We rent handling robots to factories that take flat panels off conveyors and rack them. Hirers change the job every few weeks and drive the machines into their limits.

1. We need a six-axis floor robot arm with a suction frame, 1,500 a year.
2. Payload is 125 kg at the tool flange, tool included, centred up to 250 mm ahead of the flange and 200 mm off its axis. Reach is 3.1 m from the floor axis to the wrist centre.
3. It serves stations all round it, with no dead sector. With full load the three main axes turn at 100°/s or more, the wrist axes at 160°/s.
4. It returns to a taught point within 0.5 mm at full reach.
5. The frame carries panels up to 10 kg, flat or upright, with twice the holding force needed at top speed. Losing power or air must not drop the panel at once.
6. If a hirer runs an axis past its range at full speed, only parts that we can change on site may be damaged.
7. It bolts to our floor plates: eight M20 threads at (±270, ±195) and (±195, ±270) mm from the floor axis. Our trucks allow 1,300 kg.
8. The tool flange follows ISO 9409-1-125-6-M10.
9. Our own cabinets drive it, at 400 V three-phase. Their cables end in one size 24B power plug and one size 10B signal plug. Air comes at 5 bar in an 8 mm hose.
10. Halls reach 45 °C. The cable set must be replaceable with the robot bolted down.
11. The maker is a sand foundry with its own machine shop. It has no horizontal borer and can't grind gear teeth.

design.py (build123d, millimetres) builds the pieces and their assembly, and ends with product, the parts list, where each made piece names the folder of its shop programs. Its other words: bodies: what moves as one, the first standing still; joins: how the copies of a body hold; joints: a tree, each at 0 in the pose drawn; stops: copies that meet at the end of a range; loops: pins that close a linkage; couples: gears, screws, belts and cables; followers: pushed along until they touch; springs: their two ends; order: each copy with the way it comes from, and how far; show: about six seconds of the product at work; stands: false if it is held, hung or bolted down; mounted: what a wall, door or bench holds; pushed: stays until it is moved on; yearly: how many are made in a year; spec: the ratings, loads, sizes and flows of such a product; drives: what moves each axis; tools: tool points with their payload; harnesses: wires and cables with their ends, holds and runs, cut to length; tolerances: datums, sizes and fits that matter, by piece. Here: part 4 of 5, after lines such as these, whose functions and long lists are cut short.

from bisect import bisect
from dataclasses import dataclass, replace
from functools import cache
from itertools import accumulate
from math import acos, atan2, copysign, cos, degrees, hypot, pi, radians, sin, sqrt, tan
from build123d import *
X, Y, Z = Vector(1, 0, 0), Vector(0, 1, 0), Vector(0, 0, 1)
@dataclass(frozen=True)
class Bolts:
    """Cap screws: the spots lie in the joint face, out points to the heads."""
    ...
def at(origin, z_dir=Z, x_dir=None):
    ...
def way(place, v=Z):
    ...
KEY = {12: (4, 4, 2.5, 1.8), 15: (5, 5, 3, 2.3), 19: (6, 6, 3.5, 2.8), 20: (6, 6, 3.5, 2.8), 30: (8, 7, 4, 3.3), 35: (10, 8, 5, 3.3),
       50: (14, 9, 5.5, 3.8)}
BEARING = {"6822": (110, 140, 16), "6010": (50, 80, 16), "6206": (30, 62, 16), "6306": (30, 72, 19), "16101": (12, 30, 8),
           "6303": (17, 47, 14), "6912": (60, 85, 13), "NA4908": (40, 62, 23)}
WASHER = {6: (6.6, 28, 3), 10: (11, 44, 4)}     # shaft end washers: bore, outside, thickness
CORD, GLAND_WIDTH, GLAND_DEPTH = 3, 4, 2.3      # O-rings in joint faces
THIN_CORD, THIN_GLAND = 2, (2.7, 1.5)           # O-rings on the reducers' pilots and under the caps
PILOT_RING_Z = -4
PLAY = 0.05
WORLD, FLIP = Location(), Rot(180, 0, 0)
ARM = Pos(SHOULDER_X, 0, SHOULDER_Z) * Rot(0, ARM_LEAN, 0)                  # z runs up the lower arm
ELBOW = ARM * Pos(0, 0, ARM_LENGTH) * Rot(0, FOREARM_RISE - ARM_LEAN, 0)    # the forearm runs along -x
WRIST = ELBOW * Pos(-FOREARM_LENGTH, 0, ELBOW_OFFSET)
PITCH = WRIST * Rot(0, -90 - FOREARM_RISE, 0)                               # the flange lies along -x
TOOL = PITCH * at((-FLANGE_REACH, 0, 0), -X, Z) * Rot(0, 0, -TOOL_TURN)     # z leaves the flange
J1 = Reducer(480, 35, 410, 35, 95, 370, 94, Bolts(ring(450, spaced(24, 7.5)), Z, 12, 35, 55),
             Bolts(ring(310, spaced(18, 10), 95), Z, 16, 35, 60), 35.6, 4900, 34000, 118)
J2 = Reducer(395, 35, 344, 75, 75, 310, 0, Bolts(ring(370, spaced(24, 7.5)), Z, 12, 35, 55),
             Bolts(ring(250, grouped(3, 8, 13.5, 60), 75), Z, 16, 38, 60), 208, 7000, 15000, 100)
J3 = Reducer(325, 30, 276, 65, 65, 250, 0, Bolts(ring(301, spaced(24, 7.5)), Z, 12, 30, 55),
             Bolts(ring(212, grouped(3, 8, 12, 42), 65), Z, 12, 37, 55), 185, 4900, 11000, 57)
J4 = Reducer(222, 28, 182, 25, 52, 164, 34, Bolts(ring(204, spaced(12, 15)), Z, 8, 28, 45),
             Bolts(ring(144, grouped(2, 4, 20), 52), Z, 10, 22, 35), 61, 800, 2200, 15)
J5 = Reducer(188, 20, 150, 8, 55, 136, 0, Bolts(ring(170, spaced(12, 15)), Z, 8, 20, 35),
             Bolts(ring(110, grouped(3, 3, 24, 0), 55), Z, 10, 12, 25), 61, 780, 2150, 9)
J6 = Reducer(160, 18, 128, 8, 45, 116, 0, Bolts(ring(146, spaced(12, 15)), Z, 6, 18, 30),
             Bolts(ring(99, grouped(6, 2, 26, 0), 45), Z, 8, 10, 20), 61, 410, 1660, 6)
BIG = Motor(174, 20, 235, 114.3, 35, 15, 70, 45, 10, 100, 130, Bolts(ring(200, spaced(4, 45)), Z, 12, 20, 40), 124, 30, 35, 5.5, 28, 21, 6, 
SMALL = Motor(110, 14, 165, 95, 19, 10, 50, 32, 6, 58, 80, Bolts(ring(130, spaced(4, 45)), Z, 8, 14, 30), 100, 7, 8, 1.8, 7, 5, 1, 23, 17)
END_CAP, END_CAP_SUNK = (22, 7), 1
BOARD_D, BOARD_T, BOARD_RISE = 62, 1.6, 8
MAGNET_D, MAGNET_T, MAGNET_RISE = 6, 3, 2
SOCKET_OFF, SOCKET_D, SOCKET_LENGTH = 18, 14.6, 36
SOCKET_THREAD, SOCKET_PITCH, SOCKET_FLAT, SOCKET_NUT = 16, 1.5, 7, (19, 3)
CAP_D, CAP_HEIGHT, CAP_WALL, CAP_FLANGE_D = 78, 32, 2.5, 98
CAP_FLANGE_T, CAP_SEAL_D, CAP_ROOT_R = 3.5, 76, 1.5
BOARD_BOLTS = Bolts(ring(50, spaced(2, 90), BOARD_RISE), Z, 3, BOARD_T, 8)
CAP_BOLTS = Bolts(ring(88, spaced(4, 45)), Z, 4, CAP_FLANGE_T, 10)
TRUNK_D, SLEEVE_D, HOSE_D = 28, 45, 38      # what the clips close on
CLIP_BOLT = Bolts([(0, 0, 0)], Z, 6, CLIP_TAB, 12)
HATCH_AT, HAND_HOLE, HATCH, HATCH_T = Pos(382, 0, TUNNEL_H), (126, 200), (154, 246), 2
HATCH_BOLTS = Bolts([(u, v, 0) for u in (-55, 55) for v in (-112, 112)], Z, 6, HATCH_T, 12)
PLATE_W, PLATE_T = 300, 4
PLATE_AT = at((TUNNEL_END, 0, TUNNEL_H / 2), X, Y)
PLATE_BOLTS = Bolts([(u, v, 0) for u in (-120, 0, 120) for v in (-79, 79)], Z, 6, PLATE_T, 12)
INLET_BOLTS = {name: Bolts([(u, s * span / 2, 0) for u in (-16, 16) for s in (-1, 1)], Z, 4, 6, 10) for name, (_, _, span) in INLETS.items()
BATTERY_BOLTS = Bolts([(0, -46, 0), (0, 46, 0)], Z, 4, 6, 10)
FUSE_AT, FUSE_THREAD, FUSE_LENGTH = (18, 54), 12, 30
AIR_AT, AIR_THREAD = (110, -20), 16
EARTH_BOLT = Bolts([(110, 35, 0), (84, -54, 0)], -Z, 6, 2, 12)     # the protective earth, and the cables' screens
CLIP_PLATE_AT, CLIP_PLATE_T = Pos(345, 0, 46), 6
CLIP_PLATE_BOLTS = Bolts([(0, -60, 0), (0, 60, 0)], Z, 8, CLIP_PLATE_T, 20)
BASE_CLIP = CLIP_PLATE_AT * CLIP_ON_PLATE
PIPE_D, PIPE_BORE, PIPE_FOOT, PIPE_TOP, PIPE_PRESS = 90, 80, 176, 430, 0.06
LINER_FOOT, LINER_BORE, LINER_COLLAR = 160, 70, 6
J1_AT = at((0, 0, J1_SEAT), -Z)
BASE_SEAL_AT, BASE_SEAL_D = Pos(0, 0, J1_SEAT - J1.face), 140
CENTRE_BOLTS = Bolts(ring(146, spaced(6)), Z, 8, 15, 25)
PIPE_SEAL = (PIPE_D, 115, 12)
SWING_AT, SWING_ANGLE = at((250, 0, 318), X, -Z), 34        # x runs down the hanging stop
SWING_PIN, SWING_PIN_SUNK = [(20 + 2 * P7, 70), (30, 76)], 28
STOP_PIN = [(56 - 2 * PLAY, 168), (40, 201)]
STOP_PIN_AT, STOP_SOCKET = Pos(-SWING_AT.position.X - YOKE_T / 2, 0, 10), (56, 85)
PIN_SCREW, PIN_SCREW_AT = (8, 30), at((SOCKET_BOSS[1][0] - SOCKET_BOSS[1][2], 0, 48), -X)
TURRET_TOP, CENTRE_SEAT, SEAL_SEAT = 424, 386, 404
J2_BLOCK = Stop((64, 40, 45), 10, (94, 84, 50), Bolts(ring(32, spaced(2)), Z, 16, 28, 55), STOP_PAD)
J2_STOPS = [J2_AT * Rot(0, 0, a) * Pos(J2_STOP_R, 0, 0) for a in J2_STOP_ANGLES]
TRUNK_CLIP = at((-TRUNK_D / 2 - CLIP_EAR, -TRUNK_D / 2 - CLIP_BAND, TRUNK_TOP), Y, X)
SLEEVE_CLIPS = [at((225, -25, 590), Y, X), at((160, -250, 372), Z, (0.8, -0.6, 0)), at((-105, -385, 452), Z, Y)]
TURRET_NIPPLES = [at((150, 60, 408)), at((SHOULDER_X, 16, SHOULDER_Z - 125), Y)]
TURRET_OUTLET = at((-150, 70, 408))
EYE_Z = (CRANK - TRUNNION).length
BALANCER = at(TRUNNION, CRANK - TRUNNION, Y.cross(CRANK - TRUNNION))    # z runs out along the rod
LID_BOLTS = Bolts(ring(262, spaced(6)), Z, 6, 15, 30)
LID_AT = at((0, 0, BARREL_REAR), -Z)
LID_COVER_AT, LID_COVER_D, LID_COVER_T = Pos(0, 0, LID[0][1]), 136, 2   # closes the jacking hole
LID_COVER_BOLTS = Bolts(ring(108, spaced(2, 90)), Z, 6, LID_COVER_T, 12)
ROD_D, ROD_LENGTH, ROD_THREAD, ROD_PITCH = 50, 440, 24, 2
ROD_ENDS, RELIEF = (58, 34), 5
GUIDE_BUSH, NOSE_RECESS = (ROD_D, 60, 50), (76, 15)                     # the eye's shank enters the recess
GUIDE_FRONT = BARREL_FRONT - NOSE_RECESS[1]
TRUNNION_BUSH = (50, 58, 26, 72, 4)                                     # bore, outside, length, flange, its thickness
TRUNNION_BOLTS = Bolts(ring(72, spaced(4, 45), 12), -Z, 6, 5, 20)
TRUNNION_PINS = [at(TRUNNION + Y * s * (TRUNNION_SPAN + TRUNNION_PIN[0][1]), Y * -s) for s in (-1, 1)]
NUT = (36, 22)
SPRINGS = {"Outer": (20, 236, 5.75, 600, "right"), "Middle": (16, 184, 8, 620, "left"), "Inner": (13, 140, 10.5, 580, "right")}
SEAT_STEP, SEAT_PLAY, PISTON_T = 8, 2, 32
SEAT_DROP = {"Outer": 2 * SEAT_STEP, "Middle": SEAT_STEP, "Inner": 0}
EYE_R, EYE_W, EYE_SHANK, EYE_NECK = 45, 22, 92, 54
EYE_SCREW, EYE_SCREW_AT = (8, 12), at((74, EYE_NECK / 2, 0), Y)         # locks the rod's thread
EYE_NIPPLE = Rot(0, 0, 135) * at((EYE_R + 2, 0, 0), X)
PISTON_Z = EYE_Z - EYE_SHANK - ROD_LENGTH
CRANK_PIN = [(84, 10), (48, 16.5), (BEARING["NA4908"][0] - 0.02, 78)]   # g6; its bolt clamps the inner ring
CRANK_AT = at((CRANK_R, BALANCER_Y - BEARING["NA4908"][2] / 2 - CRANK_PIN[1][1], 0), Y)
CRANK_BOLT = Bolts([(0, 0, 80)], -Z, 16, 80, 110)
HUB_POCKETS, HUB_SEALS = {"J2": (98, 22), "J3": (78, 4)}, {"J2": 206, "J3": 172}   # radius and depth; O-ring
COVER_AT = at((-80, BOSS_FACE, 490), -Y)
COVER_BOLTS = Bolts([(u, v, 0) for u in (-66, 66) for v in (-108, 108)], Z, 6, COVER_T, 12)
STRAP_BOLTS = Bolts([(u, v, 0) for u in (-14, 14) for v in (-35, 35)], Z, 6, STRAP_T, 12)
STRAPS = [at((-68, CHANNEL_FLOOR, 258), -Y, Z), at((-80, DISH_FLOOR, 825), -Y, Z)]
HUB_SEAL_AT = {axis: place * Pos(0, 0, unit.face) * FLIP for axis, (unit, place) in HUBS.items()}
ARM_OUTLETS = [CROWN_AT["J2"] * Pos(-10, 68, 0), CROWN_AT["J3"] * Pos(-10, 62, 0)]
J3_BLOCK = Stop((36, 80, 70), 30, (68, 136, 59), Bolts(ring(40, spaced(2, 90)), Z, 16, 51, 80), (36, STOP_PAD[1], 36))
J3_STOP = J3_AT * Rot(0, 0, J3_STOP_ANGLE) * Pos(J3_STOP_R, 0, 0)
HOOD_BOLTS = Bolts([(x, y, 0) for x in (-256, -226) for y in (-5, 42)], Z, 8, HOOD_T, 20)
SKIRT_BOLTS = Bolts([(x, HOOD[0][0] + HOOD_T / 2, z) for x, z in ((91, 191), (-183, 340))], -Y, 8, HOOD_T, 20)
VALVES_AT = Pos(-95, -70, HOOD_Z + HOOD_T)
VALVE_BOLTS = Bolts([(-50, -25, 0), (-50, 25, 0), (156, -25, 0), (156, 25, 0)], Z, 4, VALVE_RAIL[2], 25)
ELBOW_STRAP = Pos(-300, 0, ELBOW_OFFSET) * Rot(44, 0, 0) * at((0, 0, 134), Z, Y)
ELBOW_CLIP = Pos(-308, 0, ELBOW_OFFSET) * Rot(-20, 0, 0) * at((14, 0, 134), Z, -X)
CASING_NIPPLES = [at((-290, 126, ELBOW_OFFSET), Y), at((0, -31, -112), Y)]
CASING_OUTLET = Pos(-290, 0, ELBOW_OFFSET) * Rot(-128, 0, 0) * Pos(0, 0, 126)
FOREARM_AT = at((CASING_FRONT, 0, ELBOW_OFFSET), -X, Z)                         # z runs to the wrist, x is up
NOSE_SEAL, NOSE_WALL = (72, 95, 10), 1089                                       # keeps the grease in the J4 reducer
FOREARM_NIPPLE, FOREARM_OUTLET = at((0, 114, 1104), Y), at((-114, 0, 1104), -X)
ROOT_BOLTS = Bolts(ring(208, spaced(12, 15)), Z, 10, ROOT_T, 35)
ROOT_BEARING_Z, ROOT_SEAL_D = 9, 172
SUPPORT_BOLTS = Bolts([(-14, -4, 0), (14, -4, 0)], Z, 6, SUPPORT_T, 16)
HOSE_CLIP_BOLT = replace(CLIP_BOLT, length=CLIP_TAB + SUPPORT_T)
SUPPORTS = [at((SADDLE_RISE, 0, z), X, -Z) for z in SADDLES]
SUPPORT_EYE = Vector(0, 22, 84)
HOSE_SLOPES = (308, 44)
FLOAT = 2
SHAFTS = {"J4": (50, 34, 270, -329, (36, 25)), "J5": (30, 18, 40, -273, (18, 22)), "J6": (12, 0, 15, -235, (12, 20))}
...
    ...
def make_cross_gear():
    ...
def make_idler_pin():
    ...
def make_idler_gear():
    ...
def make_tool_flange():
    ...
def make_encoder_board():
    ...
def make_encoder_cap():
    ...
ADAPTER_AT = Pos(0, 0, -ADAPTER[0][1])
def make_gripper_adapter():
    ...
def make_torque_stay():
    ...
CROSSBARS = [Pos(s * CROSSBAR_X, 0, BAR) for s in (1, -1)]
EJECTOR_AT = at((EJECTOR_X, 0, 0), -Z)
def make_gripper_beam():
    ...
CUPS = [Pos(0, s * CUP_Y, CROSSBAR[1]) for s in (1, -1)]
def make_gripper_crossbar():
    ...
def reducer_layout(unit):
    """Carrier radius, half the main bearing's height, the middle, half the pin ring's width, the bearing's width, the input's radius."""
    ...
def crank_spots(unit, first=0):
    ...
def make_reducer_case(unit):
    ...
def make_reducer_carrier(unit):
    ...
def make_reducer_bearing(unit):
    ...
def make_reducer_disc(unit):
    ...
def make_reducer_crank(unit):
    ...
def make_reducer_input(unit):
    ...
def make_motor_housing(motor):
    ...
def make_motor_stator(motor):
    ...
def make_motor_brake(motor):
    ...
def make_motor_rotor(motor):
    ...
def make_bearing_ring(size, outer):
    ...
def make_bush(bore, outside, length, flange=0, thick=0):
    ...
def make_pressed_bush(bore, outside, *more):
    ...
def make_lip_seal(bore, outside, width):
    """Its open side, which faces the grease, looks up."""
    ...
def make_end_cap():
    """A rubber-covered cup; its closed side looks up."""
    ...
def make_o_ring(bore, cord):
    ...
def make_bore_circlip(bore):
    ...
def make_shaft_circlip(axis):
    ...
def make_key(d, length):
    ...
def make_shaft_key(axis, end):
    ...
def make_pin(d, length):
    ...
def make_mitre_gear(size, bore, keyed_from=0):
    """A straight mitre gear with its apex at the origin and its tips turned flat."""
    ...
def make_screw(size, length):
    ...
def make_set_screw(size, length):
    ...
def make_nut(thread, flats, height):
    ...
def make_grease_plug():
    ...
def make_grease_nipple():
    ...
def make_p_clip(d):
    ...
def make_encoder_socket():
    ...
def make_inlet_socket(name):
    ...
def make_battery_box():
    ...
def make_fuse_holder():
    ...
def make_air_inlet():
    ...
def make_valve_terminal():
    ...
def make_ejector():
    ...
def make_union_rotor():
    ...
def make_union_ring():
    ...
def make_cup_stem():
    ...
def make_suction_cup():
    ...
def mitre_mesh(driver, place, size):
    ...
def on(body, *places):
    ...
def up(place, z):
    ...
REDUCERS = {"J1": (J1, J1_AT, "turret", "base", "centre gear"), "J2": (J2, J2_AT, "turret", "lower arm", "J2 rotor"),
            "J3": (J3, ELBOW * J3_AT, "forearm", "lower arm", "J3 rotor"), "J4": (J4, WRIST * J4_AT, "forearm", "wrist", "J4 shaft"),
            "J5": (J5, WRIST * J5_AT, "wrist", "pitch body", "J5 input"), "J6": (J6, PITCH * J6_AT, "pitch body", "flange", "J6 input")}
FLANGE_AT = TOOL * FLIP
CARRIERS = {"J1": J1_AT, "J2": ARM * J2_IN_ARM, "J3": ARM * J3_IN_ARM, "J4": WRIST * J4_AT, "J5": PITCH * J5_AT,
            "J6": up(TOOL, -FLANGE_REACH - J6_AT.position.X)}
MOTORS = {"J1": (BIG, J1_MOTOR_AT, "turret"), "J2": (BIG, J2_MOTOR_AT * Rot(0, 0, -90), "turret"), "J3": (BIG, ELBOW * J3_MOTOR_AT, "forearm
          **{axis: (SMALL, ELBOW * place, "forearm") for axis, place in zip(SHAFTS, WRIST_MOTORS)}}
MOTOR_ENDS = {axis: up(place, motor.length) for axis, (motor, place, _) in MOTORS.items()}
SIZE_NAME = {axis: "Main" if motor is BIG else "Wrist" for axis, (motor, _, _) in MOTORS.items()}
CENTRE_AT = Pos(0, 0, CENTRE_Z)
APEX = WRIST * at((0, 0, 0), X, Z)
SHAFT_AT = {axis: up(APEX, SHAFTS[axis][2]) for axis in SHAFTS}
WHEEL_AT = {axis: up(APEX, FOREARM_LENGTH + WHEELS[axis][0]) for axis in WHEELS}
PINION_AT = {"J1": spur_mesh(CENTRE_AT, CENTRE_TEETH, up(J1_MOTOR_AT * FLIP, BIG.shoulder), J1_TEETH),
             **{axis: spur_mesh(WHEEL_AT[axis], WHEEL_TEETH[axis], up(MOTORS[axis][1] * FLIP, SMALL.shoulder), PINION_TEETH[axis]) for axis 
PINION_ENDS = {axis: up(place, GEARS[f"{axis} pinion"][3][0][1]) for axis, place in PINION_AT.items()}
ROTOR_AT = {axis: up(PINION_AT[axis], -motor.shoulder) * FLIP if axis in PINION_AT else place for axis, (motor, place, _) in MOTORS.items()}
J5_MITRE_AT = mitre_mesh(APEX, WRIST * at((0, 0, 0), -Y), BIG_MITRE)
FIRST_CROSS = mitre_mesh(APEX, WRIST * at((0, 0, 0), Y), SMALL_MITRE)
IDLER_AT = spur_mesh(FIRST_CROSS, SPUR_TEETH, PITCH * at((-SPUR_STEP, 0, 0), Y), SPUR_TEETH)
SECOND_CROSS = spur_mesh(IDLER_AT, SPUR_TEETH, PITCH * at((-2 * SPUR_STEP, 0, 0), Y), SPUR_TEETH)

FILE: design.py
J6_MITRE_AT = mitre_mesh(SECOND_CROSS, PITCH * at((-2 * SPUR_STEP, 0, 0), -X), SMALL_MITRE)
CROSSES = [("first cross shaft", "wrist", FIRST_CROSS), ("second cross shaft", "pitch body", SECOND_CROSS)]
KEYED_TO = {"J1": J1_AT, "J2": ROTOR_AT["J2"], "J3": ROTOR_AT["J3"], "J4": APEX, "J5": J5_MITRE_AT, "J6": J6_MITRE_AT}
FOREARM = ELBOW * FOREARM_AT
CRANK_PIN_AT = ARM * CRANK_AT
EYE_AT = BALANCER * at((0, 0, EYE_Z), Y, -Z)
BEAM_AT = up(TOOL, ADAPTER_DROP)
HOSE_CLIPS = [FOREARM * support * at(SUPPORT_EYE, -Y) * Rot(0, 0, slope) for support, slope in zip(SUPPORTS, HOSE_SLOPES)]

# The size, the ring that is fast, and for each bearing: its place, the body and copy round its outer ring, and those in its inner ring
BEARINGS = {
    "Centre bearing": ("6822", "inner", [(Pos(0, 0, CENTRE_SEAT), "turret", "Turret-1", "centre gear", "Centre gear-1")]),
    "Eye bearing": ("NA4908", "outer", [(up(CRANK_PIN_AT, CRANK_PIN[1][1]), "rod", "Rod eye-1", "lower arm", "Crank pin-1")]),
    "J4 shaft bearing": ("6010", "inner", [(up(APEX, J4_BEARING_X), "forearm", "Forearm-1", "J4 shaft", "J4 shaft-1")]),
    "J5 rear bearing": ("6206", "inner", [(up(APEX, J5_REAR_X), "J4 shaft", "J4 wheel-1", "J5 shaft", "J5 shaft-1")]),
    "J5 front bearing": ("6306", "inner", [(up(APEX, x), "wrist", "Wrist housing-1", "J5 shaft", "J5 shaft-1") for x in NECK_BEARINGS]),
    "J6 front bearing": ("16101", "outer", [(up(APEX, MITRE_SEAT), "J5 shaft", "J5 driving mitre gear-1", "J6 shaft", "J6 shaft-1")]),
    "J6 rear bearing": ("16101", "inner", [(up(APEX, J6_REAR_X), "forearm", "Elbow casing-1", "J6 shaft", "J6 shaft-1")]),
    "Pivot bearing": ("6912", "outer", [(up(FIRST_CROSS, PIVOT_Y), "pitch body", "Pitch body-1", "wrist", "Wrist housing-1")]),
    "Cross bearing": ("6303", "inner", [(up(place, y), link, housing, body, f"Cross shaft-{k}")
                                        for k, (body, link, place), housing in zip((1, 2), CROSSES, ("Wrist housing-1", "Pitch body-1"))
                                        for y in CROSS_BEARINGS]),
}

PLACES = {
    "Base": on("base", WORLD),
    "Connector plate": on("base", PLATE_AT),
    **{f"{name} socket": on("base", PLATE_AT * place) for name, place in INLET_PLACES.items()},
    "Battery box": on("base", PLATE_AT * BATTERY_PLACE),
    "Air inlet": on("base", PLATE_AT * Pos(*AIR_AT, PLATE_T)),
    "Air inlet nut": on("base", PLATE_AT * Pos(*AIR_AT, 0) * FLIP),
    "Earth washer": on("base", *(PLATE_AT * at(spot, -Z) for spot in EARTH_BOLT.spots)),
    "Earth nut": on("base", *(up(PLATE_AT * at(spot), PLATE_T) for spot in EARTH_BOLT.spots)),
    "Clip plate": on("base", CLIP_PLATE_AT),
    "Base cover": on("base", HATCH_AT),
    "Stop pin": on("base", STOP_PIN_AT),
    "Pin set screw": on("base", at((STOP_PIN_AT.position.X - STOP_PIN[0][0] / 2 - PIN_SCREW[1], 0, PIN_SCREW_AT.position.Z), -X)),
    "Fuse holder": on("base", PLATE_AT * Pos(*FUSE_AT, PLATE_T)),
    "Fuse holder nut": on("base", PLATE_AT * Pos(*FUSE_AT, 0) * FLIP),
    "Cable pipe": on("base", Pos(0, 0, PIPE_FOOT)),
    "Pipe liner": on("base", Pos(0, 0, LINER_FOOT)),
    "Centre gear": on("centre gear", CENTRE_AT),
    "Turret": on("turret", WORLD),
    "Pipe seal": on("turret", at((0, 0, SEAL_SEAT + PIPE_SEAL[2]), -Z)),
    "Stop block": on("turret", *(up(place, -J2_BLOCK.sunk) for place in J2_STOPS)),
    "Elbow stop": on("forearm", up(ELBOW * J3_STOP, -J3_BLOCK.sunk)),
    "Stop buffer": [*on("turret", *(pad_seat(J2_BLOCK, place, side) for place, side in zip(J2_STOPS, (1, -1))), *SWING_PADS),
                    *on("wrist", *(WRIST * place for place in J5_STOPS))],
    "Elbow buffer": on("forearm", *(pad_seat(J3_BLOCK, ELBOW * J3_STOP, side) for side in (1, -1))),
    "Swing stop": on("swing stop", up(SWING_AT, 1)),
    "Swing pin": on("turret", up(SWING_AT, -SWING_PIN_SUNK)),
    "Balancer barrel": on("balancer", BALANCER),
    "Balancer lid": on("balancer", BALANCER * LID_AT),
    "Lid cover": on("balancer", BALANCER * LID_AT * LID_COVER_AT),
    "Guide bush": on("balancer", up(BALANCER, GUIDE_FRONT - GUIDE_BUSH[2])),
    "Trunnion bush": on("balancer", *(BALANCER * place * FLIP for place in BARREL_BOSSES)),
    "Trunnion pin": on("turret", *TRUNNION_PINS),
    **{f"{name} spring": on("balancer", up(BALANCER, PISTON_Z - drop)) for name, drop in SEAT_DROP.items()},
    "Balancer rod": on("rod", up(BALANCER, PISTON_Z - ROD_ENDS[0])),
    "Spring plate": on("rod", up(BALANCER, PISTON_Z - PISTON_T)),
    "Rod nut": on("rod", up(BALANCER, PISTON_Z - PISTON_T - NUT[1])),
    "Rod eye": on("rod", EYE_AT),
    "Eye set screw": on("rod", up(EYE_AT * EYE_SCREW_AT, EYE_SCREW[1] - (EYE_NECK - ROD_THREAD) / 2)),
    "Crank pin": on("lower arm", CRANK_PIN_AT),
    "Lower arm": on("lower arm", ARM),
    "Arm cover": on("lower arm", ARM * COVER_AT),
    "Cable clamp": [*on("lower arm", *(ARM * place for place in STRAPS)), ("forearm", ELBOW * ELBOW_STRAP)],
    "Elbow casing": on("forearm", ELBOW),
    "Motor hood": on("forearm", ELBOW * HOOD_AT),
    "Valve terminal": on("forearm", ELBOW * VALVES_AT),
    "Forearm": on("forearm", FOREARM),
    "Hose support": on("forearm", *(FOREARM * place for place in SUPPORTS)),
    **{f"{axis} shaft": on(f"{axis} shaft", place) for axis, place in SHAFT_AT.items()},
    **{f"{axis} wheel": on(f"{axis} shaft", place) for axis, place in WHEEL_AT.items()},
    **{f"{axis} pinion": on(f"{axis} rotor", place) for axis, place in PINION_AT.items()},
    **{f"{axis} {end} key": on(f"{axis} shaft", SHAFT_AT[axis] * key_at(SHAFTS[axis][0], z))
       for axis in SHAFTS for end, (z, _) in zip(("front", "rear"), shaft_keys(axis))},
    "J1 end washer": on("J1 rotor", PINION_ENDS["J1"]),
    "Pinion end washer": [(f"{axis} rotor", PINION_ENDS[axis]) for axis in PINIONS],
    "J4 shoulder ring": on("J4 shaft", up(APEX, SHOULDERS["J4"][1])),
    "J5 shoulder ring": on("J5 shaft", up(APEX, SHOULDERS["J5"][0]) * FLIP, up(APEX, SHOULDERS["J5"][1])),
    "J6 circlip": on("J6 shaft", *(up(APEX, x) * at((0, 0, 0), Z * side) for x, side in J6_CLIPS)),
    "Root circlip": on("forearm", up(APEX, J4_BEARING_X + BEARING["6010"][2] + PLAY)),
    "Shim ring": [("J6 shaft", up(APEX, SMALL_MITRE[-1])), *((body, up(place, SMALL_MITRE[-1])) for body, _, place in CROSSES),
                  ("J6 shaft", up(APEX, J6_REAR_X - SHIM[2]))],
    "Shaft spacer": on("J5 shaft", up(APEX, NECK_BEARING_END)),
    "Gear spacer": on("J5 shaft", up(APEX, BIG_MITRE[-1])),
    "Bearing spacer": on("wrist", up(APEX, NECK_BEARING_END)),
    "Support ring": on("J5 shaft", up(SHAFT_AT["J5"], -SUPPORT_RING[2])),
    "Nose seal": on("forearm", up(FOREARM, NOSE_WALL - NOSE_SEAL[2])),
    "Root seal": on("forearm", FOREARM * FLIP),
    "Wheel seal": on("J4 shaft", up(WHEEL_AT["J4"], WHEELS["J4"][1][-1][1] - WHEEL_SEAL[2])),
    "Tube seal": on("J5 shaft", up(SHAFT_AT["J5"], shaft_length("J5") - TUBE_SEAL[2])),
    "Steady bush": on("J5 shaft", *(up(SHAFT_AT["J6"], z) for z in (J6_BODY[0] - STEADY_BUSH[2] - FLOAT, J6_BODY[1] + FLOAT))),
    "Wrist housing": on("wrist", WRIST),
    "Seal sleeve": on("wrist", up(FIRST_CROSS, PIVOT_ROOT)),
    "Pivot seal": on("pitch body", up(FIRST_CROSS, PIVOT_Y - PIVOT_SEAL[2] - 1)),
    "End cap seal": [(REDUCERS[axis][3], up(CARRIERS[axis], REDUCERS[axis][0].face - END_CAP_SUNK - END_CAP[1])) for axis in ("J5", "J6")],
    "J5 driving mitre gear": on("J5 shaft", APEX),
    "J5 driven mitre gear": on("J5 input", J5_MITRE_AT),
    "J6 mitre gear": [("J6 shaft", APEX), *((body, place) for body, _, place in CROSSES), ("J6 input", J6_MITRE_AT)],
    "Cross shaft": [(body, up(place, CROSS_START)) for body, _, place in CROSSES],
    **{name: [(body, place * key_at(d, CROSS_START + z)) for body, _, place in CROSSES] for name, (d, z) in CROSS_KEYS.items()},
    "Cross gear": [(body, up(place, SPUR_Y)) for body, _, place in CROSSES],
    "Circlip": [(link, up(place, CROSS_BEARINGS[1] + BEARING["6303"][2] + PLAY)) for _, link, place in CROSSES],
    "Pitch body": on("pitch body", PITCH),
    "Side plate": on("pitch body", PITCH),
    "Gear cover": on("pitch body", PITCH),
    "Idler pin": on("pitch body", up(IDLER_AT, POCKET_FLOOR - IDLER_SEAT[1])),
    "Idler gear": on("idler", up(IDLER_AT, IDLER_Y)),
    "Idler bearing": on("idler", up(IDLER_AT, IDLER_Y + 1.4)),
    "Thrust washer": on("pitch body", up(IDLER_AT, POCKET_FLOOR), up(IDLER_AT, FAR_CHEEK_Y[1] - THRUST_WASHER[2])),
    "Dowel": [*on("pitch body", *(up(PITCH * at(spot, Y), -DOWEL[1] / 2) for spot in SIDE_DOWELS)), ("flange", up(TOOL * Pos(TOOL_DOWEL), -DOWEL[1] / 2))],
    "Tool flange": on("flange", FLANGE_AT),
    "Gripper adapter": on("flange", TOOL * ADAPTER_AT),
    "Union rotor": on("flange", TOOL),
    "Union ring": on("pitch body", PITCH * UNION_AT),
    "Torque stay": on("pitch body", PITCH * at((0, STAY_Y, 0), Y)),
    "Gripper beam": on("flange", BEAM_AT),
    "Gripper crossbar": on("flange", *(BEAM_AT * place for place in CROSSBARS)),
    "Ejector": on("flange", BEAM_AT * EJECTOR_AT),
    **{name: on("flange", *(BEAM_AT * bar * cup for bar in CROSSBARS for cup in CUPS)) for name in ("Cup stem", "Suction cup")},
    "Encoder magnet": [(f"{axis} rotor", up(end, MAGNET_RISE)) for axis, end in MOTOR_ENDS.items()],
    "Encoder board": [(MOTORS[axis][2], up(end, BOARD_RISE + BOARD_T) * FLIP) for axis, end in MOTOR_ENDS.items()],
    "Encoder socket": [(MOTORS[axis][2], end * Pos(SOCKET_OFF, 0, BOARD_RISE + BOARD_T)) for axis, end in MOTOR_ENDS.items()],
    "Encoder cap": [(MOTORS[axis][2], end) for axis, end in MOTOR_ENDS.items()],
    "Socket nut": [(MOTORS[axis][2], end * Pos(SOCKET_OFF, 0, CAP_HEIGHT)) for axis, end in MOTOR_ENDS.items()],
    "Trunk clip": [("base", BASE_CLIP), ("turret", TRUNK_CLIP)],
    "Sleeve clip": [*on("turret", *SLEEVE_CLIPS), ("forearm", ELBOW * ELBOW_CLIP)],
    "Hose clip": on("forearm", *HOSE_CLIPS),
    "Grease nipple": [*on("turret", *TURRET_NIPPLES, *(p * FLIP for p in TRUNNION_PINS)), *on("forearm", *(ELBOW * p for p in CASING_NIPPLES)),
                      ("wrist", WRIST * WRIST_NIPPLE), ("pitch body", PITCH * COVER_NIPPLE), ("rod", EYE_AT * EYE_NIPPLE), ("forearm", FOREARM * FOREARM_NIPPLE)],
    "Grease plug": [("turret", TURRET_OUTLET), *on("lower arm", *(ARM * p for p in ARM_OUTLETS)), *on("forearm", ELBOW * CASING_OUTLET, FOREARM * FOREARM_OUTLET),
                    ("wrist", WRIST * WRIST_OUTLET), ("pitch body", PITCH * PITCH_OUTLET)],
}
for axis, (unit, place, case, carrier, driven) in REDUCERS.items():
    _, _, mid, pins, wide, _ = reducer_layout(unit)
    PLACES |= {f"{axis} reducer case": on(case, place),
               f"{axis} reducer main bearing": on(case, up(place, mid + pins), up(place, mid - pins - wide)),
               f"{axis} reducer carrier": on(carrier, CARRIERS[axis]),
               f"{axis} reducer disc": on(carrier, up(CARRIERS[axis], mid), up(CARRIERS[axis], mid) * FLIP * Rot(0, 0, 120)),
               f"{axis} reducer crank": on(carrier, *(CARRIERS[axis] * Pos(p) for p in crank_spots(unit))),
               f"{axis} reducer input": on(driven, at(place.position, way(place), way(KEYED_TO[axis], X)))}
for axis, (motor, place, link) in MOTORS.items():
    for part, copy in (("housing", (link, place)), ("stator", (link, place)), ("brake", (link, place)), ("rotor", (f"{axis} rotor", ROTOR_AT[axis]))):
        PLACES.setdefault(f"{SIZE_NAME[axis]} motor {part}", []).append(copy)
for name, (_, _, seats) in BEARINGS.items():
    PLACES |= {f"{name} outer ring": [(s[1], s[0]) for s in seats], f"{name} inner ring": [(s[3], s[0]) for s in seats]}

# Each O-ring: bore and cord, and where it lies
O_RINGS = {
    **{f"{size} motor O-ring": ((motor.ring_d, CORD), [(link, up(place, -GLAND_DEPTH / 2)) for link, place in PLACES[f"{size} motor housing"]])
       for size, motor in (("Main", BIG), ("Wrist", SMALL))},
    **{f"{axis} case O-ring": ((round(unit.pilot_d - 2 * THIN_GLAND[1]), THIN_CORD), on(case, up(place, PILOT_RING_Z)))
       for axis, (unit, place, case, _, _) in REDUCERS.items()},
    **{f"{axis} hub O-ring": ((d, CORD), on("lower arm", up(ARM * HUB_SEAL_AT[axis], -GLAND_DEPTH / 2))) for axis, d in HUB_SEALS.items()},
    "Base O-ring": ((BASE_SEAL_D, CORD), on("base", up(BASE_SEAL_AT, -GLAND_DEPTH / 2))),
    "Forearm O-ring": ((ROOT_SEAL_D, CORD), on("forearm", up(FOREARM, -GLAND_DEPTH / 2))),
    "Steady O-ring": (STEADY_RING, [(body, up(place, STEADY_BUSH[2] / 2)) for body, place in PLACES["Steady bush"]]),
    "Neck O-ring": ((NECK_SEAL_D, CORD), on("wrist", up(WRIST * NECK_SEAL_AT, -GLAND_DEPTH / 2))),
    "Cap O-ring": ((CAP_SEAL_D, THIN_CORD), [(link, up(end, THIN_GLAND[1] / 2)) for link, end in PLACES["Encoder cap"]]),
}
PLACES |= {name: copies for name, (_, copies) in O_RINGS.items()}

# Each bolted joint, and where its pattern stands
SCREWS = {
    **{f"{axis} case bolt": (unit.case_bolts, on(case, place)) for axis, (unit, place, case, _, _) in REDUCERS.items()},
    **{f"{axis} carrier bolt": (unit.carrier_bolts, on(carrier, CARRIERS[axis])) for axis, (unit, _, _, carrier, _) in REDUCERS.items()},
    "Main motor bolt": (BIG.bolts, PLACES["Main motor housing"]),
    "Wrist motor bolt": (SMALL.bolts, PLACES["Wrist motor housing"]),
    "Board screw": (BOARD_BOLTS, PLACES["Encoder cap"]),
    "Cap screw": (CAP_BOLTS, PLACES["Encoder cap"]),
    "J1 pinion screw": (Bolts([(0, 0, 0)], Z, BIG.end_thread, WASHER[BIG.end_thread][2], 25), PLACES["J1 end washer"]),
    **{f"{axis} pinion screw": (Bolts([(0, 0, 0)], Z, SMALL.end_thread, WASHER[SMALL.end_thread][2], length), on(f"{axis} rotor", PINION_ENDS[axis]))
       for axis, length in PINION_SCREWS.items()},
    "Plate screw": (PLATE_BOLTS, PLACES["Connector plate"]),
    **{f"{name} socket screw": (bolts, PLACES[f"{name} socket"]) for name, bolts in INLET_BOLTS.items()},
    "Battery box screw": (BATTERY_BOLTS, PLACES["Battery box"]),
    "Earth screw": (EARTH_BOLT, PLACES["Connector plate"]),
    "Clip plate screw": (CLIP_PLATE_BOLTS, PLACES["Clip plate"]),
    "Base cover screw": (HATCH_BOLTS, PLACES["Base cover"]),
    "Centre gear screw": (CENTRE_BOLTS, PLACES["Centre gear"]),
    "Stop bolt": (J2_BLOCK.bolts, PLACES["Stop block"]),
    "Elbow stop bolt": (J3_BLOCK.bolts, PLACES["Elbow stop"]),
    "Lid screw": (LID_BOLTS, PLACES["Balancer lid"]),
    "Lid cover screw": (LID_COVER_BOLTS, PLACES["Lid cover"]),
    "Trunnion screw": (TRUNNION_BOLTS, PLACES["Trunnion pin"]),
    "Crank bolt": (CRANK_BOLT, PLACES["Crank pin"]),
    "Cover screw": (COVER_BOLTS, PLACES["Arm cover"]),
    "Clamp screw": (STRAP_BOLTS, PLACES["Cable clamp"]),
    "Clip screw": (CLIP_BOLT, PLACES["Trunk clip"] + PLACES["Sleeve clip"]),
    "Hose clip screw": (HOSE_CLIP_BOLT, PLACES["Hose clip"]),
    "Hood screw": (HOOD_BOLTS, PLACES["Motor hood"]),
    "Skirt screw": (SKIRT_BOLTS, PLACES["Elbow casing"]),
    "Valve screw": (VALVE_BOLTS, PLACES["Valve terminal"]),
    "Forearm bolt": (ROOT_BOLTS, PLACES["Forearm"]),
    "Support screw": (SUPPORT_BOLTS, PLACES["Hose support"]),
    "Side plate bolt": (SIDE_BOLTS, PLACES["Side plate"]),
    "Gear cover screw": (GEAR_COVER_BOLTS, PLACES["Gear cover"]),
    "Tool bolt": (TOOL_BOLTS, on("flange", TOOL)),
    "Beam bolt": (BEAM_BOLTS, PLACES["Gripper beam"]),
    "Union screw": (UNION_BOLTS, PLACES["Gripper beam"]),
    "Stay screw": (STAY_BOLTS, PLACES["Gear cover"]),
    "Crossbar screw": (CROSSBAR_BOLTS, PLACES["Gripper crossbar"]),
    "Ejector screw": (EJECTOR_BOLTS, PLACES["Ejector"]),
}
PLACES |= {name: [(body, place * at(seat, bolts.out)) for body, place in patterns for seat in bolts.seats()] for name, (bolts, patterns) in SCREWS.items()}


def placed(name, piece):
    return [place * piece for _, place in PLACES[name]]


def screws(name):
    bolts = SCREWS[name][0]
    return placed(name, make_screw(bolts.size, bolts.length))


if __name__ == "__main__":
    assembly = Compound(children=[
        *placed("Base", make_base()),  # Base
        *placed("Connector plate", make_connector_plate()),  # Connector plate
        *placed("Power socket", make_inlet_socket("Power")),  # Power socket
        *placed("Signal socket", make_inlet_socket("Signal")),  # Signal socket
        *placed("Battery box", make_battery_box()),  # Battery box
        *placed("Air inlet", make_air_inlet()),  # Air inlet
        *placed("Air inlet nut", make_nut(AIR_THREAD, 20, 5)),  # Air inlet nut
        *placed("Earth washer", make_bush(6.4, 14, EARTH_BOLT.grip)),  # Earth washer
        *placed("Earth nut", make_nut(EARTH_BOLT.size, 10, 5.2)),  # Earth nut
        *placed("Fuse holder", make_fuse_holder()),  # Fuse holder
        *placed("Fuse holder nut", make_nut(FUSE_THREAD, 15, 4)),  # Fuse holder nut
        *placed("Clip plate", make_clip_plate()),  # Clip plate
        *placed("Base cover", make_base_cover()),  # Base cover
        *placed("Stop pin", make_stop_pin()),  # Stop pin
        *placed("Pin set screw", make_set_screw(*PIN_SCREW)),  # Pin set screw
        *placed("Cable pipe", make_cable_pipe()),  # Cable pipe
        *placed("Pipe liner", make_pipe_liner()),  # Pipe liner
        *placed("Centre gear", make_centre_gear()),  # Centre gear
        *placed("Turret", make_turret()),  # Turret
        *placed("Pipe seal", make_lip_seal(*PIPE_SEAL)),  # Pipe seal
        *placed("Stop block", make_stop_block()),  # Stop block
        *placed("Elbow stop", make_elbow_stop()),  # Elbow stop
        *placed("Stop buffer", make_stop_buffer()),  # Stop buffer
        *placed("Elbow buffer", make_elbow_buffer()),  # Elbow buffer
        *placed("Swing stop", make_swing_stop()),  # Swing stop
        *placed("Swing pin", make_swing_pin()),  # Swing pin
        *placed("Balancer barrel", make_balancer_barrel()),  # Balancer barrel
        *placed("Balancer lid", make_balancer_lid()),  # Balancer lid
        *placed("Lid cover", make_lid_cover()),  # Lid cover
        *placed("Guide bush", make_pressed_bush(*GUIDE_BUSH)),  # Guide bush
        *placed("Trunnion bush", make_pressed_bush(*TRUNNION_BUSH)),  # Trunnion bush
        *placed("Trunnion pin", make_trunnion_pin()),  # Trunnion pin
        *placed("Outer spring", make_outer_spring()),  # Outer spring
        *placed("Middle spring", make_middle_spring()),  # Middle spring
        *placed("Inner spring", make_inner_spring()),  # Inner spring
        *placed("Balancer rod", make_balancer_rod()),  # Balancer rod
        *placed("Spring plate", make_spring_plate()),  # Spring plate
        *placed("Rod nut", make_nut(ROD_THREAD, *NUT)),  # Rod nut
        *placed("Rod eye", make_rod_eye()),  # Rod eye
        *placed("Eye set screw", make_set_screw(*EYE_SCREW)),  # Eye set screw
        *placed("Crank pin", make_crank_pin()),  # Crank pin
        *placed("Lower arm", make_lower_arm()),  # Lower arm
        *placed("Arm cover", make_arm_cover()),  # Arm cover
        *placed("Cable clamp", make_cable_clamp()),  # Cable clamp
        *placed("Elbow casing", make_elbow_casing()),  # Elbow casing
        *placed("Motor hood", make_motor_hood()),  # Motor hood
        *placed("Valve terminal", make_valve_terminal()),  # Valve terminal
        *placed("Forearm", make_forearm()),  # Forearm
        *placed("Hose support", make_hose_support()),  # Hose support
        *placed("J4 shaft", make_j4_shaft()),  # J4 shaft
        *placed("J5 shaft", make_j5_shaft()),  # J5 shaft
        *placed("J6 shaft", make_j6_shaft()),  # J6 shaft
        *placed("J4 wheel", make_j4_wheel()),  # J4 wheel
        *placed("J5 wheel", make_j5_wheel()),  # J5 wheel
        *placed("J6 wheel", make_j6_wheel()),  # J6 wheel
        *placed("J1 pinion", make_j1_pinion()),  # J1 pinion
        *placed("J4 pinion", make_j4_pinion()),  # J4 pinion

        *placed("J5 pinion", make_j5_pinion()),  # J5 pinion
        *placed("J6 pinion", make_j6_pinion()),  # J6 pinion
        *placed("J4 front key", make_shaft_key("J4", 0)),  # J4 front key
        *placed("J4 rear key", make_shaft_key("J4", 1)),  # J4 rear key
        *placed("J5 front key", make_shaft_key("J5", 0)),  # J5 front key
        *placed("J5 rear key", make_shaft_key("J5", 1)),  # J5 rear key
        *placed("J6 front key", make_shaft_key("J6", 0)),  # J6 front key
        *placed("J6 rear key", make_shaft_key("J6", 1)),  # J6 rear key
        *placed("J1 end washer", make_bush(*WASHER[BIG.end_thread])),  # J1 end washer
        *placed("Pinion end washer", make_bush(*WASHER[SMALL.end_thread])),  # Pinion end washer
        *placed("J4 shoulder ring", make_bush(*SHOULDER_RINGS["J4"])),  # J4 shoulder ring
        *placed("J5 shoulder ring", make_bush(*SHOULDER_RINGS["J5"])),  # J5 shoulder ring
        *placed("J6 circlip", make_shaft_circlip("J6")),  # J6 circlip
        *placed("Root circlip", make_bore_circlip(80)),  # Root circlip
        *placed("Shaft spacer", make_shaft_spacer()),  # Shaft spacer
        *placed("Shim ring", make_bush(*SHIM)),  # Shim ring
        *placed("Gear spacer", make_gear_spacer()),  # Gear spacer
        *placed("Bearing spacer", make_bearing_spacer()),  # Bearing spacer
        *placed("Support ring", make_bush(*SUPPORT_RING)),  # Support ring
        *placed("Nose seal", make_lip_seal(*NOSE_SEAL)),  # Nose seal
        *placed("Root seal", make_lip_seal(*ROOT_SEAL)),  # Root seal
        *placed("Wheel seal", make_lip_seal(*WHEEL_SEAL)),  # Wheel seal
        *placed("Tube seal", make_lip_seal(*TUBE_SEAL)),  # Tube seal
        *placed("Steady bush", make_steady_bush()),  # Steady bush
        *placed("Wrist housing", make_wrist_housing()),  # Wrist housing
        *placed("Seal sleeve", make_seal_sleeve()),  # Seal sleeve
        *placed("Pivot seal", make_lip_seal(*PIVOT_SEAL)),  # Pivot seal
        *placed("End cap seal", make_end_cap()),  # End cap seal
        *placed("J5 driving mitre gear", make_mitre_gear(BIG_MITRE, 30, SHAFTS["J5"][2])),  # J5 driving mitre gear
        *placed("J5 driven mitre gear", make_mitre_gear(SHORT_MITRE, 20)),  # J5 driven mitre gear
        *placed("J6 mitre gear", make_mitre_gear(SMALL_MITRE, MITRE_BORE)),  # J6 mitre gear
        *placed("Cross shaft", make_cross_shaft()),  # Cross shaft
        *placed("Cross key", make_key(15, CROSS_KEY)),  # Cross key
        *placed("Mitre key", make_key(MITRE_BORE, CROSS_KEY)),  # Mitre key
        *placed("Cross gear", make_cross_gear()),  # Cross gear
        *placed("Circlip", make_bore_circlip(47)),  # Circlip
        *placed("Pitch body", make_pitch_body()),  # Pitch body
        *placed("Side plate", make_side_plate()),  # Side plate
        *placed("Gear cover", make_gear_cover()),  # Gear cover
        *placed("Idler pin", make_idler_pin()),  # Idler pin
        *placed("Idler gear", make_idler_gear()),  # Idler gear
        *placed("Idler bearing", make_bush(*IDLER_BEARING)),  # Idler bearing
        *placed("Thrust washer", make_bush(*THRUST_WASHER)),  # Thrust washer
        *placed("Dowel", make_pin(*DOWEL)),  # Dowel
        *placed("Tool flange", make_tool_flange()),  # Tool flange
        *placed("Gripper adapter", make_gripper_adapter()),  # Gripper adapter
        *placed("Union rotor", make_union_rotor()),  # Union rotor
        *placed("Union ring", make_union_ring()),  # Union ring
        *placed("Torque stay", make_torque_stay()),  # Torque stay
        *placed("Gripper beam", make_gripper_beam()),  # Gripper beam
        *placed("Gripper crossbar", make_gripper_crossbar()),  # Gripper crossbar
        *placed("Ejector", make_ejector()),  # Ejector
        *placed("Cup stem", make_cup_stem()),  # Cup stem
        *placed("Suction cup", make_suction_cup()),  # Suction cup
        *placed("Encoder magnet", make_bush(0, MAGNET_D, MAGNET_T)),  # Encoder magnet
        *placed("Encoder board", make_encoder_board()),  # Encoder board
        *placed("Encoder socket", make_encoder_socket()),  # Encoder socket
        *placed("Encoder cap", make_encoder_cap()),  # Encoder cap
        *placed("Socket nut", make_nut(SOCKET_THREAD, *SOCKET_NUT)),  # Socket nut
        *placed("Trunk clip", make_p_clip(TRUNK_D)),  # Trunk clip
        *placed("Sleeve clip", make_p_clip(SLEEVE_D)),  # Sleeve clip
        *placed("Hose clip", make_p_clip(HOSE_D)),  # Hose clip
        *placed("Grease nipple", make_grease_nipple()),  # Grease nipple
        *placed("Grease plug", make_grease_plug()),  # Grease plug
        *placed("J1 reducer case", make_reducer_case(J1)),  # J1 reducer case
        *placed("J1 reducer main bearing", make_reducer_bearing(J1)),  # J1 reducer main bearing
        *placed("J1 reducer carrier", make_reducer_carrier(J1)),  # J1 reducer carrier
        *placed("J1 reducer disc", make_reducer_disc(J1)),  # J1 reducer disc
        *placed("J1 reducer crank", make_reducer_crank(J1)),  # J1 reducer crank
        *placed("J1 reducer input", make_reducer_input(J1)),  # J1 reducer input
        *placed("J2 reducer case", make_reducer_case(J2)),  # J2 reducer case
        *placed("J2 reducer main bearing", make_reducer_bearing(J2)),  # J2 reducer main bearing
        *placed("J2 reducer carrier", make_reducer_carrier(J2)),  # J2 reducer carrier
        *placed("J2 reducer disc", make_reducer_disc(J2)),  # J2 reducer disc
        *placed("J2 reducer crank", make_reducer_crank(J2)),  # J2 reducer crank
        *placed("J2 reducer input", make_reducer_input(J2)),  # J2 reducer input
        *placed("J3 reducer case", make_reducer_case(J3)),  # J3 reducer case
        *placed("J3 reducer main bearing", make_reducer_bearing(J3)),  # J3 reducer main bearing
        *placed("J3 reducer carrier", make_reducer_carrier(J3)),  # J3 reducer carrier
        *placed("J3 reducer disc", make_reducer_disc(J3)),  # J3 reducer disc
        *placed("J3 reducer crank", make_reducer_crank(J3)),  # J3 reducer crank
        *placed("J3 reducer input", make_reducer_input(J3)),  # J3 reducer input
        *placed("J4 reducer case", make_reducer_case(J4)),  # J4 reducer case
        *placed("J4 reducer main bearing", make_reducer_bearing(J4)),  # J4 reducer main bearing
        *placed("J4 reducer carrier", make_reducer_carrier(J4)),  # J4 reducer carrier
        *placed("J4 reducer disc", make_reducer_disc(J4)),  # J4 reducer disc
        *placed("J4 reducer crank", make_reducer_crank(J4)),  # J4 reducer crank
        *placed("J4 reducer input", make_reducer_input(J4)),  # J4 reducer input
        *placed("J5 reducer case", make_reducer_case(J5)),  # J5 reducer case
        *placed("J5 reducer main bearing", make_reducer_bearing(J5)),  # J5 reducer main bearing
        *placed("J5 reducer carrier", make_reducer_carrier(J5)),  # J5 reducer carrier
        *placed("J5 reducer disc", make_reducer_disc(J5)),  # J5 reducer disc
        *placed("J5 reducer crank", make_reducer_crank(J5)),  # J5 reducer crank
        *placed("J5 reducer input", make_reducer_input(J5)),  # J5 reducer input
        *placed("J6 reducer case", make_reducer_case(J6)),  # J6 reducer case
        *placed("J6 reducer main bearing", make_reducer_bearing(J6)),  # J6 reducer main bearing
        *placed("J6 reducer carrier", make_reducer_carrier(J6)),  # J6 reducer carrier
        *placed("J6 reducer disc", make_reducer_disc(J6)),  # J6 reducer disc
        *placed("J6 reducer crank", make_reducer_crank(J6)),  # J6 reducer crank
        *placed("J6 reducer input", make_reducer_input(J6)),  # J6 reducer input
        *placed("Main motor housing", make_motor_housing(BIG)),  # Main motor housing
        *placed("Main motor stator", make_motor_stator(BIG)),  # Main motor stator
        *placed("Main motor brake", make_motor_brake(BIG)),  # Main motor brake
        *placed("Main motor rotor", make_motor_rotor(BIG)),  # Main motor rotor
        *placed("Wrist motor housing", make_motor_housing(SMALL)),  # Wrist motor housing
        *placed("Wrist motor stator", make_motor_stator(SMALL)),  # Wrist motor stator
        *placed("Wrist motor brake", make_motor_brake(SMALL)),  # Wrist motor brake
        *placed("Wrist motor rotor", make_motor_rotor(SMALL)),  # Wrist motor rotor
        *placed("Centre bearing outer ring", make_bearing_ring("6822", True)),  # Centre bearing outer ring
        *placed("Centre bearing inner ring", make_bearing_ring("6822", False)),  # Centre bearing inner ring
        *placed("Eye bearing outer ring", make_bearing_ring("NA4908", True)),  # Eye bearing outer ring
        *placed("Eye bearing inner ring", make_bearing_ring("NA4908", False)),  # Eye bearing inner ring
        *placed("J4 shaft bearing outer ring", make_bearing_ring("6010", True)),  # J4 shaft bearing outer ring
        *placed("J4 shaft bearing inner ring", make_bearing_ring("6010", False)),  # J4 shaft bearing inner ring
        *placed("J5 rear bearing outer ring", make_bearing_ring("6206", True)),  # J5 rear bearing outer ring
        *placed("J5 rear bearing inner ring", make_bearing_ring("6206", False)),  # J5 rear bearing inner ring
        *placed("J5 front bearing outer ring", make_bearing_ring("6306", True)),  # J5 front bearing outer ring
        *placed("J5 front bearing inner ring", make_bearing_ring("6306", False)),  # J5 front bearing inner ring
        *placed("J6 front bearing outer ring", make_bearing_ring("16101", True)),  # J6 front bearing outer ring
        *placed("J6 front bearing inner ring", make_bearing_ring("16101", False)),  # J6 front bearing inner ring
        *placed("J6 rear bearing outer ring", make_bearing_ring("16101", True)),  # J6 rear bearing outer ring
        *placed("J6 rear bearing inner ring", make_bearing_ring("16101", False)),  # J6 rear bearing inner ring
        *placed("Pivot bearing outer ring", make_bearing_ring("6912", True)),  # Pivot bearing outer ring
        *placed("Pivot bearing inner ring", make_bearing_ring("6912", False)),  # Pivot bearing inner ring
        *placed("Cross bearing outer ring", make_bearing_ring("6303", True)),  # Cross bearing outer ring
        *placed("Cross bearing inner ring", make_bearing_ring("6303", False)),  # Cross bearing inner ring
        *placed("Main motor O-ring", make_o_ring(*O_RINGS["Main motor O-ring"][0])),  # Main motor O-ring
        *placed("Wrist motor O-ring", make_o_ring(*O_RINGS["Wrist motor O-ring"][0])),  # Wrist motor O-ring
        *placed("J1 case O-ring", make_o_ring(*O_RINGS["J1 case O-ring"][0])),  # J1 case O-ring
        *placed("J2 case O-ring", make_o_ring(*O_RINGS["J2 case O-ring"][0])),  # J2 case O-ring
        *placed("J3 case O-ring", make_o_ring(*O_RINGS["J3 case O-ring"][0])),  # J3 case O-ring
        *placed("J4 case O-ring", make_o_ring(*O_RINGS["J4 case O-ring"][0])),  # J4 case O-ring
        *placed("J5 case O-ring", make_o_ring(*O_RINGS["J5 case O-ring"][0])),  # J5 case O-ring
        *placed("J6 case O-ring", make_o_ring(*O_RINGS["J6 case O-ring"][0])),  # J6 case O-ring
        *placed("J2 hub O-ring", make_o_ring(*O_RINGS["J2 hub O-ring"][0])),  # J2 hub O-ring
        *placed("J3 hub O-ring", make_o_ring(*O_RINGS["J3 hub O-ring"][0])),  # J3 hub O-ring
        *placed("Base O-ring", make_o_ring(*O_RINGS["Base O-ring"][0])),  # Base O-ring
        *placed("Forearm O-ring", make_o_ring(*O_RINGS["Forearm O-ring"][0])),  # Forearm O-ring
        *placed("Steady O-ring", make_o_ring(*O_RINGS["Steady O-ring"][0])),  # Steady O-ring
        *placed("Neck O-ring", make_o_ring(*O_RINGS["Neck O-ring"][0])),  # Neck O-ring
        *placed("Cap O-ring", make_o_ring(*O_RINGS["Cap O-ring"][0])),  # Cap O-ring
        *screws("J1 case bolt"),  # J1 case bolt
        *screws("J2 case bolt"),  # J2 case bolt
        *screws("J3 case bolt"),  # J3 case bolt
        *screws("J4 case bolt"),  # J4 case bolt
        *screws("J5 case bolt"),  # J5 case bolt
        *screws("J6 case bolt"),  # J6 case bolt
        *screws("J1 carrier bolt"),  # J1 carrier bolt
        *screws("J2 carrier bolt"),  # J2 carrier bolt
        *screws("J3 carrier bolt"),  # J3 carrier bolt
        *screws("J4 carrier bolt"),  # J4 carrier bolt
        *screws("J5 carrier bolt"),  # J5 carrier bolt
        *screws("J6 carrier bolt"),  # J6 carrier bolt
        *screws("Main motor bolt"),  # Main motor bolt
        *screws("Wrist motor bolt"),  # Wrist motor bolt
        *screws("Board screw"),  # Board screw
        *screws("Cap screw"),  # Cap screw
        *screws("J1 pinion screw"),  # J1 pinion screw
        *screws("J4 pinion screw"),  # J4 pinion screw
        *screws("J5 pinion screw"),  # J5 pinion screw
        *screws("J6 pinion screw"),  # J6 pinion screw
        *screws("Plate screw"),  # Plate screw
        *screws("Power socket screw"),  # Power socket screw
        *screws("Signal socket screw"),  # Signal socket screw
        *screws("Battery box screw"),  # Battery box screw
        *screws("Earth screw"),  # Earth screw
        *screws("Clip plate screw"),  # Clip plate screw
        *screws("Base cover screw"),  # Base cover screw
        *screws("Centre gear screw"),  # Centre gear screw
        *screws("Stop bolt"),  # Stop bolt
        *screws("Elbow stop bolt"),  # Elbow stop bolt
        *screws("Lid screw"),  # Lid screw
        *screws("Lid cover screw"),  # Lid cover screw
        *screws("Trunnion screw"),  # Trunnion screw
        *screws("Crank bolt"),  # Crank bolt
        *screws("Cover screw"),  # Cover screw
        *screws("Clamp screw"),  # Clamp screw
        *screws("Clip screw"),  # Clip screw
        *screws("Hose clip screw"),  # Hose clip screw
        *screws("Hood screw"),  # Hood screw
        *screws("Skirt screw"),  # Skirt screw
        *screws("Valve screw"),  # Valve screw
        *screws("Forearm bolt"),  # Forearm bolt
        *screws("Support screw"),  # Support screw
        *screws("Side plate bolt"),  # Side plate bolt
        *screws("Gear cover screw"),  # Gear cover screw
        *screws("Tool bolt"),  # Tool bolt
        *screws("Beam bolt"),  # Beam bolt
        *screws("Union screw"),  # Union screw
        *screws("Stay screw"),  # Stay screw
        *screws("Crossbar screw"),  # Crossbar screw
        *screws("Ejector screw"),  # Ejector screw
    ])


# ================================================================ the product

def ids(name, *numbers):
    return [f"{name}-{k}" for k in numbers or range(1, len(PLACES[name]) + 1)]


def place_of(copy):
    name, _, number = copy.rpartition("-")
    return PLACES[name][int(number) - 1][1]


def made(material, finish, *names):
    return {name: {"folder": name.lower().replace(" ", "_"), "material": material, "finish": finish} for name in names}


def bought(name, material, finish, grams=None, **more):
    return {"bought": name, "material": material, "finish": finish, **({"grams": round(grams, 1)} if grams else {}), **more}


def thread(d, start, end, male=False, pitch=None):
    return {"male": male, "d": d, "pitch": pitch or pitch_of(d), "from": start, "to": end}


def threads(bolts, place=WORLD):
    tap = bolts.moved(place).taps("")
    return [thread(tap.d, p, p - tap.out * tap.depth) for p in tap.spots]


def bearing_name(size):
    """Only the bearings that lie inside a grease room are open."""
    sealed = size not in ("6822", "6303")
    return "{} bearing {}{}, {} x {} x {}".format("ball" if size.isdigit() else "needle roller", size, "-2RS" * sealed, *BEARING[size])


def screw_name(bolts):
    """A grip shorter than the thread's diameter keeps little preload: such screws are locked, on plastics without adhesive."""
    locked = bolts is BEAM_BOLTS or bolts.grip <= bolts.size and bolts is not EARTH_BOLT
    lock = " with nylon patch" if bolts in (BOARD_BOLTS, CAP_BOLTS) else " with thread lock" * locked
    return f"ISO4762 M{bolts.size}x{bolts.length}{lock}"


YELLOW, DARK, BLACK, GEAR_STEEL = "#f5d000 paint", "#2b2d30 paint", "blackened steel", "case-hardening steel 16MnCr5"
REDUCER_SHARES = {"case": 0.25, "main bearing": 0.02, "carrier": 0.52, "disc": 0.065, "crank": 0.01, "input": 0.03}
MOTOR_SHARES = {"housing": (0.22, "aluminium", "black paint"), "stator": (0.43, "steel", "copper"), "brake": (0.11, "steel", "zinc steel"),
                "rotor": (0.24, "steel", "ground steel")}
CUP_NAME = f"vacuum suction cup {CUP_D} mm, flat, nitrile, M10 male, 410 N"
PIECES = {
    **made("ductile iron", DARK, "Base", "Rod eye"),
    **made("ductile iron", YELLOW, "Turret", "Lower arm", "Balancer barrel", "Balancer lid", "Wrist housing"),
    **made("aluminium A356", YELLOW, "Elbow casing", "Forearm", "Pitch body", "Side plate", "Gear cover"),
    **made("steel DC01", YELLOW, "Arm cover", "Cable clamp", "Lid cover"),
    **made("steel DC01", DARK, "Base cover"),
    **made("mild steel S235", YELLOW, "Motor hood"),
    **made("mild steel S235", "zinc steel", "Connector plate", "Clip plate", "Hose support", "Torque stay"),
    **made("structural steel S355", BLACK, "Stop pin"),
    **made(GEAR_STEEL, "ground steel", "Centre gear", *GEARS),
    **made("alloy steel 42CrMo4", "ground steel", "J4 shaft", "J5 shaft", "J6 shaft", "Cross shaft"),
    **made("alloy steel 42CrMo4", "chrome", "Balancer rod"),
    **made("alloy steel 42CrMo4", BLACK, "Crank pin", "Trunnion pin", "Swing stop", "Swing pin"),
    **made("steel C45", BLACK, "Cable pipe", "Spring plate", "Stop block", "Tool flange", "Gear spacer", "Shaft spacer", "Bearing spacer"),
    **made("spring steel", "black paint", *(f"{name} spring" for name in SPRINGS)),
    **made("steel C45", YELLOW, "Elbow stop"),
    **made("bearing steel 100Cr6", "ground steel", "Idler pin", "Seal sleeve"),
    **made("sintered bronze", "bronze", "Steady bush"),
    **made("TPU", "black rubber", "Stop buffer", "Elbow buffer"),
    **made("acetal (POM)", "black plastic", "Pipe liner"),
    **made("PC-ABS", "#c0281e plastic", "Encoder cap"),
    **made("FR4", "green", "Encoder board"),
    **made("aluminium 6061-T6", "aluminium", "Gripper adapter"),
    **made("aluminium 6063-T6", "black anodised aluminium", "Gripper beam", "Gripper crossbar"),
    **{name: {"bought": screw_name(bolts), "finish": BLACK} for name, (bolts, _) in SCREWS.items()},
    **{f"{name} {part} ring": bought(bearing_name(size), "bearing steel", "ground steel")
       for name, (size, _, _) in BEARINGS.items() for part in ("outer", "inner")},
    **{f"{axis} {end} key": bought("parallel key DIN6885 A {} x {} x {}".format(*KEY[shaft[0]][:2], length), "steel", "steel")
       for axis, shaft in SHAFTS.items() for end, length in zip(("front", "rear"), shaft[4])},
    **{name: {"bought": "ORING {}x{}".format(*size)} for name, (size, _) in O_RINGS.items()},
    **{name: bought("parallel key DIN6885 A {} x {} x {}".format(*KEY[d][:2], CROSS_KEY), "steel", "steel") for name, (d, _) in CROSS_KEYS.items()},
    **{f"{axis} shoulder ring": bought("supporting ring {:.0f} x {} x {}, steel, DIN 988".format(*size), "steel", "steel") for axis, size in SHOULDER_RINGS.items()},
    "J6 circlip": bought("shaft circlip DIN 471 12 x 1", "spring steel", BLACK, flexible=True),
    "J5 driving mitre gear": bought("mitre bevel gear, module 2.5, 24 teeth, hardened, keyed bore 30", "hardened steel", "ground steel"),
    "J5 driven mitre gear": bought("mitre bevel gear, module 2.5, 24 teeth, hardened, keyed bore 20", "hardened steel", "ground steel"),
    "J6 mitre gear": bought("mitre bevel gear, module 2, 20 teeth, case-hardened, keyed bore 12", "hardened steel", "ground steel"),
    "Power socket": bought("modular heavy-duty panel socket, size 24B, 12 poles 40 A 830 V, 24 poles 16 A 400 V, and earth", "aluminium", "grey paint", 480),
    "Signal socket": bought("heavy-duty panel socket, size 10B, 42 poles, 10 A 250 V", "aluminium", "grey paint", 240),
    "Battery box": bought("panel battery box with 4.8 tabs and four alkaline D cells, 6 V", "ABS", "black plastic", 680),
    "Air inlet": bought("bulkhead push-in fitting for 8 mm hose, M16 x 1", "brass", "nickel", threads=[thread(AIR_THREAD, (0, 0, 0), (0, 0, -20), True, 1)]),
    "Air inlet nut": bought("panel nut M16 x 1", "brass", "nickel", threads=[thread(AIR_THREAD, (0, 0, 0), (0, 0, 5), pitch=1)]),
    "Earth washer": bought("contact washer 6.4 x 14 x 2", "steel", "zinc steel"),
    "Earth nut": {"bought": f"ISO4032 M{EARTH_BOLT.size}"},
    "Fuse holder": bought("panel fuse holder M12 x 1 with 4.8 tabs and a fuse 5 x 20, 0.5 A", "nylon", "black plastic", 7,
                          threads=[thread(FUSE_THREAD, (0, 0, 0), (0, 0, -12), True, 1)]),
    "Fuse holder nut": bought("panel nut M12 x 1", "brass", "nickel", threads=[thread(FUSE_THREAD, (0, 0, 0), (0, 0, 4), pitch=1)]),
    **{f"{name} seal": bought("rotary shaft seal {} x {} x {}, type A, {}".format(*size, compound), "rubber", "black rubber", grams)
       for name, size, compound, grams in (("Pipe", PIPE_SEAL, "nbr", 75), ("Nose", NOSE_SEAL, "nbr", 48), ("Root", ROOT_SEAL, "nbr", 48),
                                           ("Wheel", WHEEL_SEAL, "fkm", 20), ("Tube", TUBE_SEAL, "nbr", 1), ("Pivot", PIVOT_SEAL, "nbr", 36))},
    "End cap seal": bought("end cap seal {} x {}, type EC, nbr".format(*END_CAP), "rubber", "black rubber", 4),
    "Guide bush": bought("sintered bronze bush 50 x 60 x 50", "bronze", "bronze"),
    "Trunnion bush": bought("flanged bronze bush 50 x 58 x 30", "bronze", "bronze"),
    "Idler bearing": bought("drawn cup needle bearing HK1612, 16 x 22 x 12", "bearing steel", "steel", 12),
    "Thrust washer": bought("bronze thrust washer 16 x 30 x 1.5", "bronze", "bronze"),
    "Eye set screw": {"bought": "ISO4026 M{}x{} with thread lock".format(*EYE_SCREW), "finish": BLACK},
    "Pin set screw": {"bought": "ISO4026 M{}x{} with thread lock".format(*PIN_SCREW), "finish": BLACK},
    "Dowel": {"bought": "ISO2338 {}x{}".format(*DOWEL)},
    "Circlip": bought("bore circlip DIN 472 47 x 1.75", "spring steel", BLACK, flexible=True),
    "Root circlip": bought("bore circlip DIN 472 80 x 2.5", "spring steel", BLACK, flexible=True),
    "Shim ring": bought("shim ring 12 x 18 x 0.5, steel, DIN 988", "steel", "steel"),
    "Support ring": bought("supporting ring 24 x 30 x 2, steel, DIN 988", "steel", "steel"),
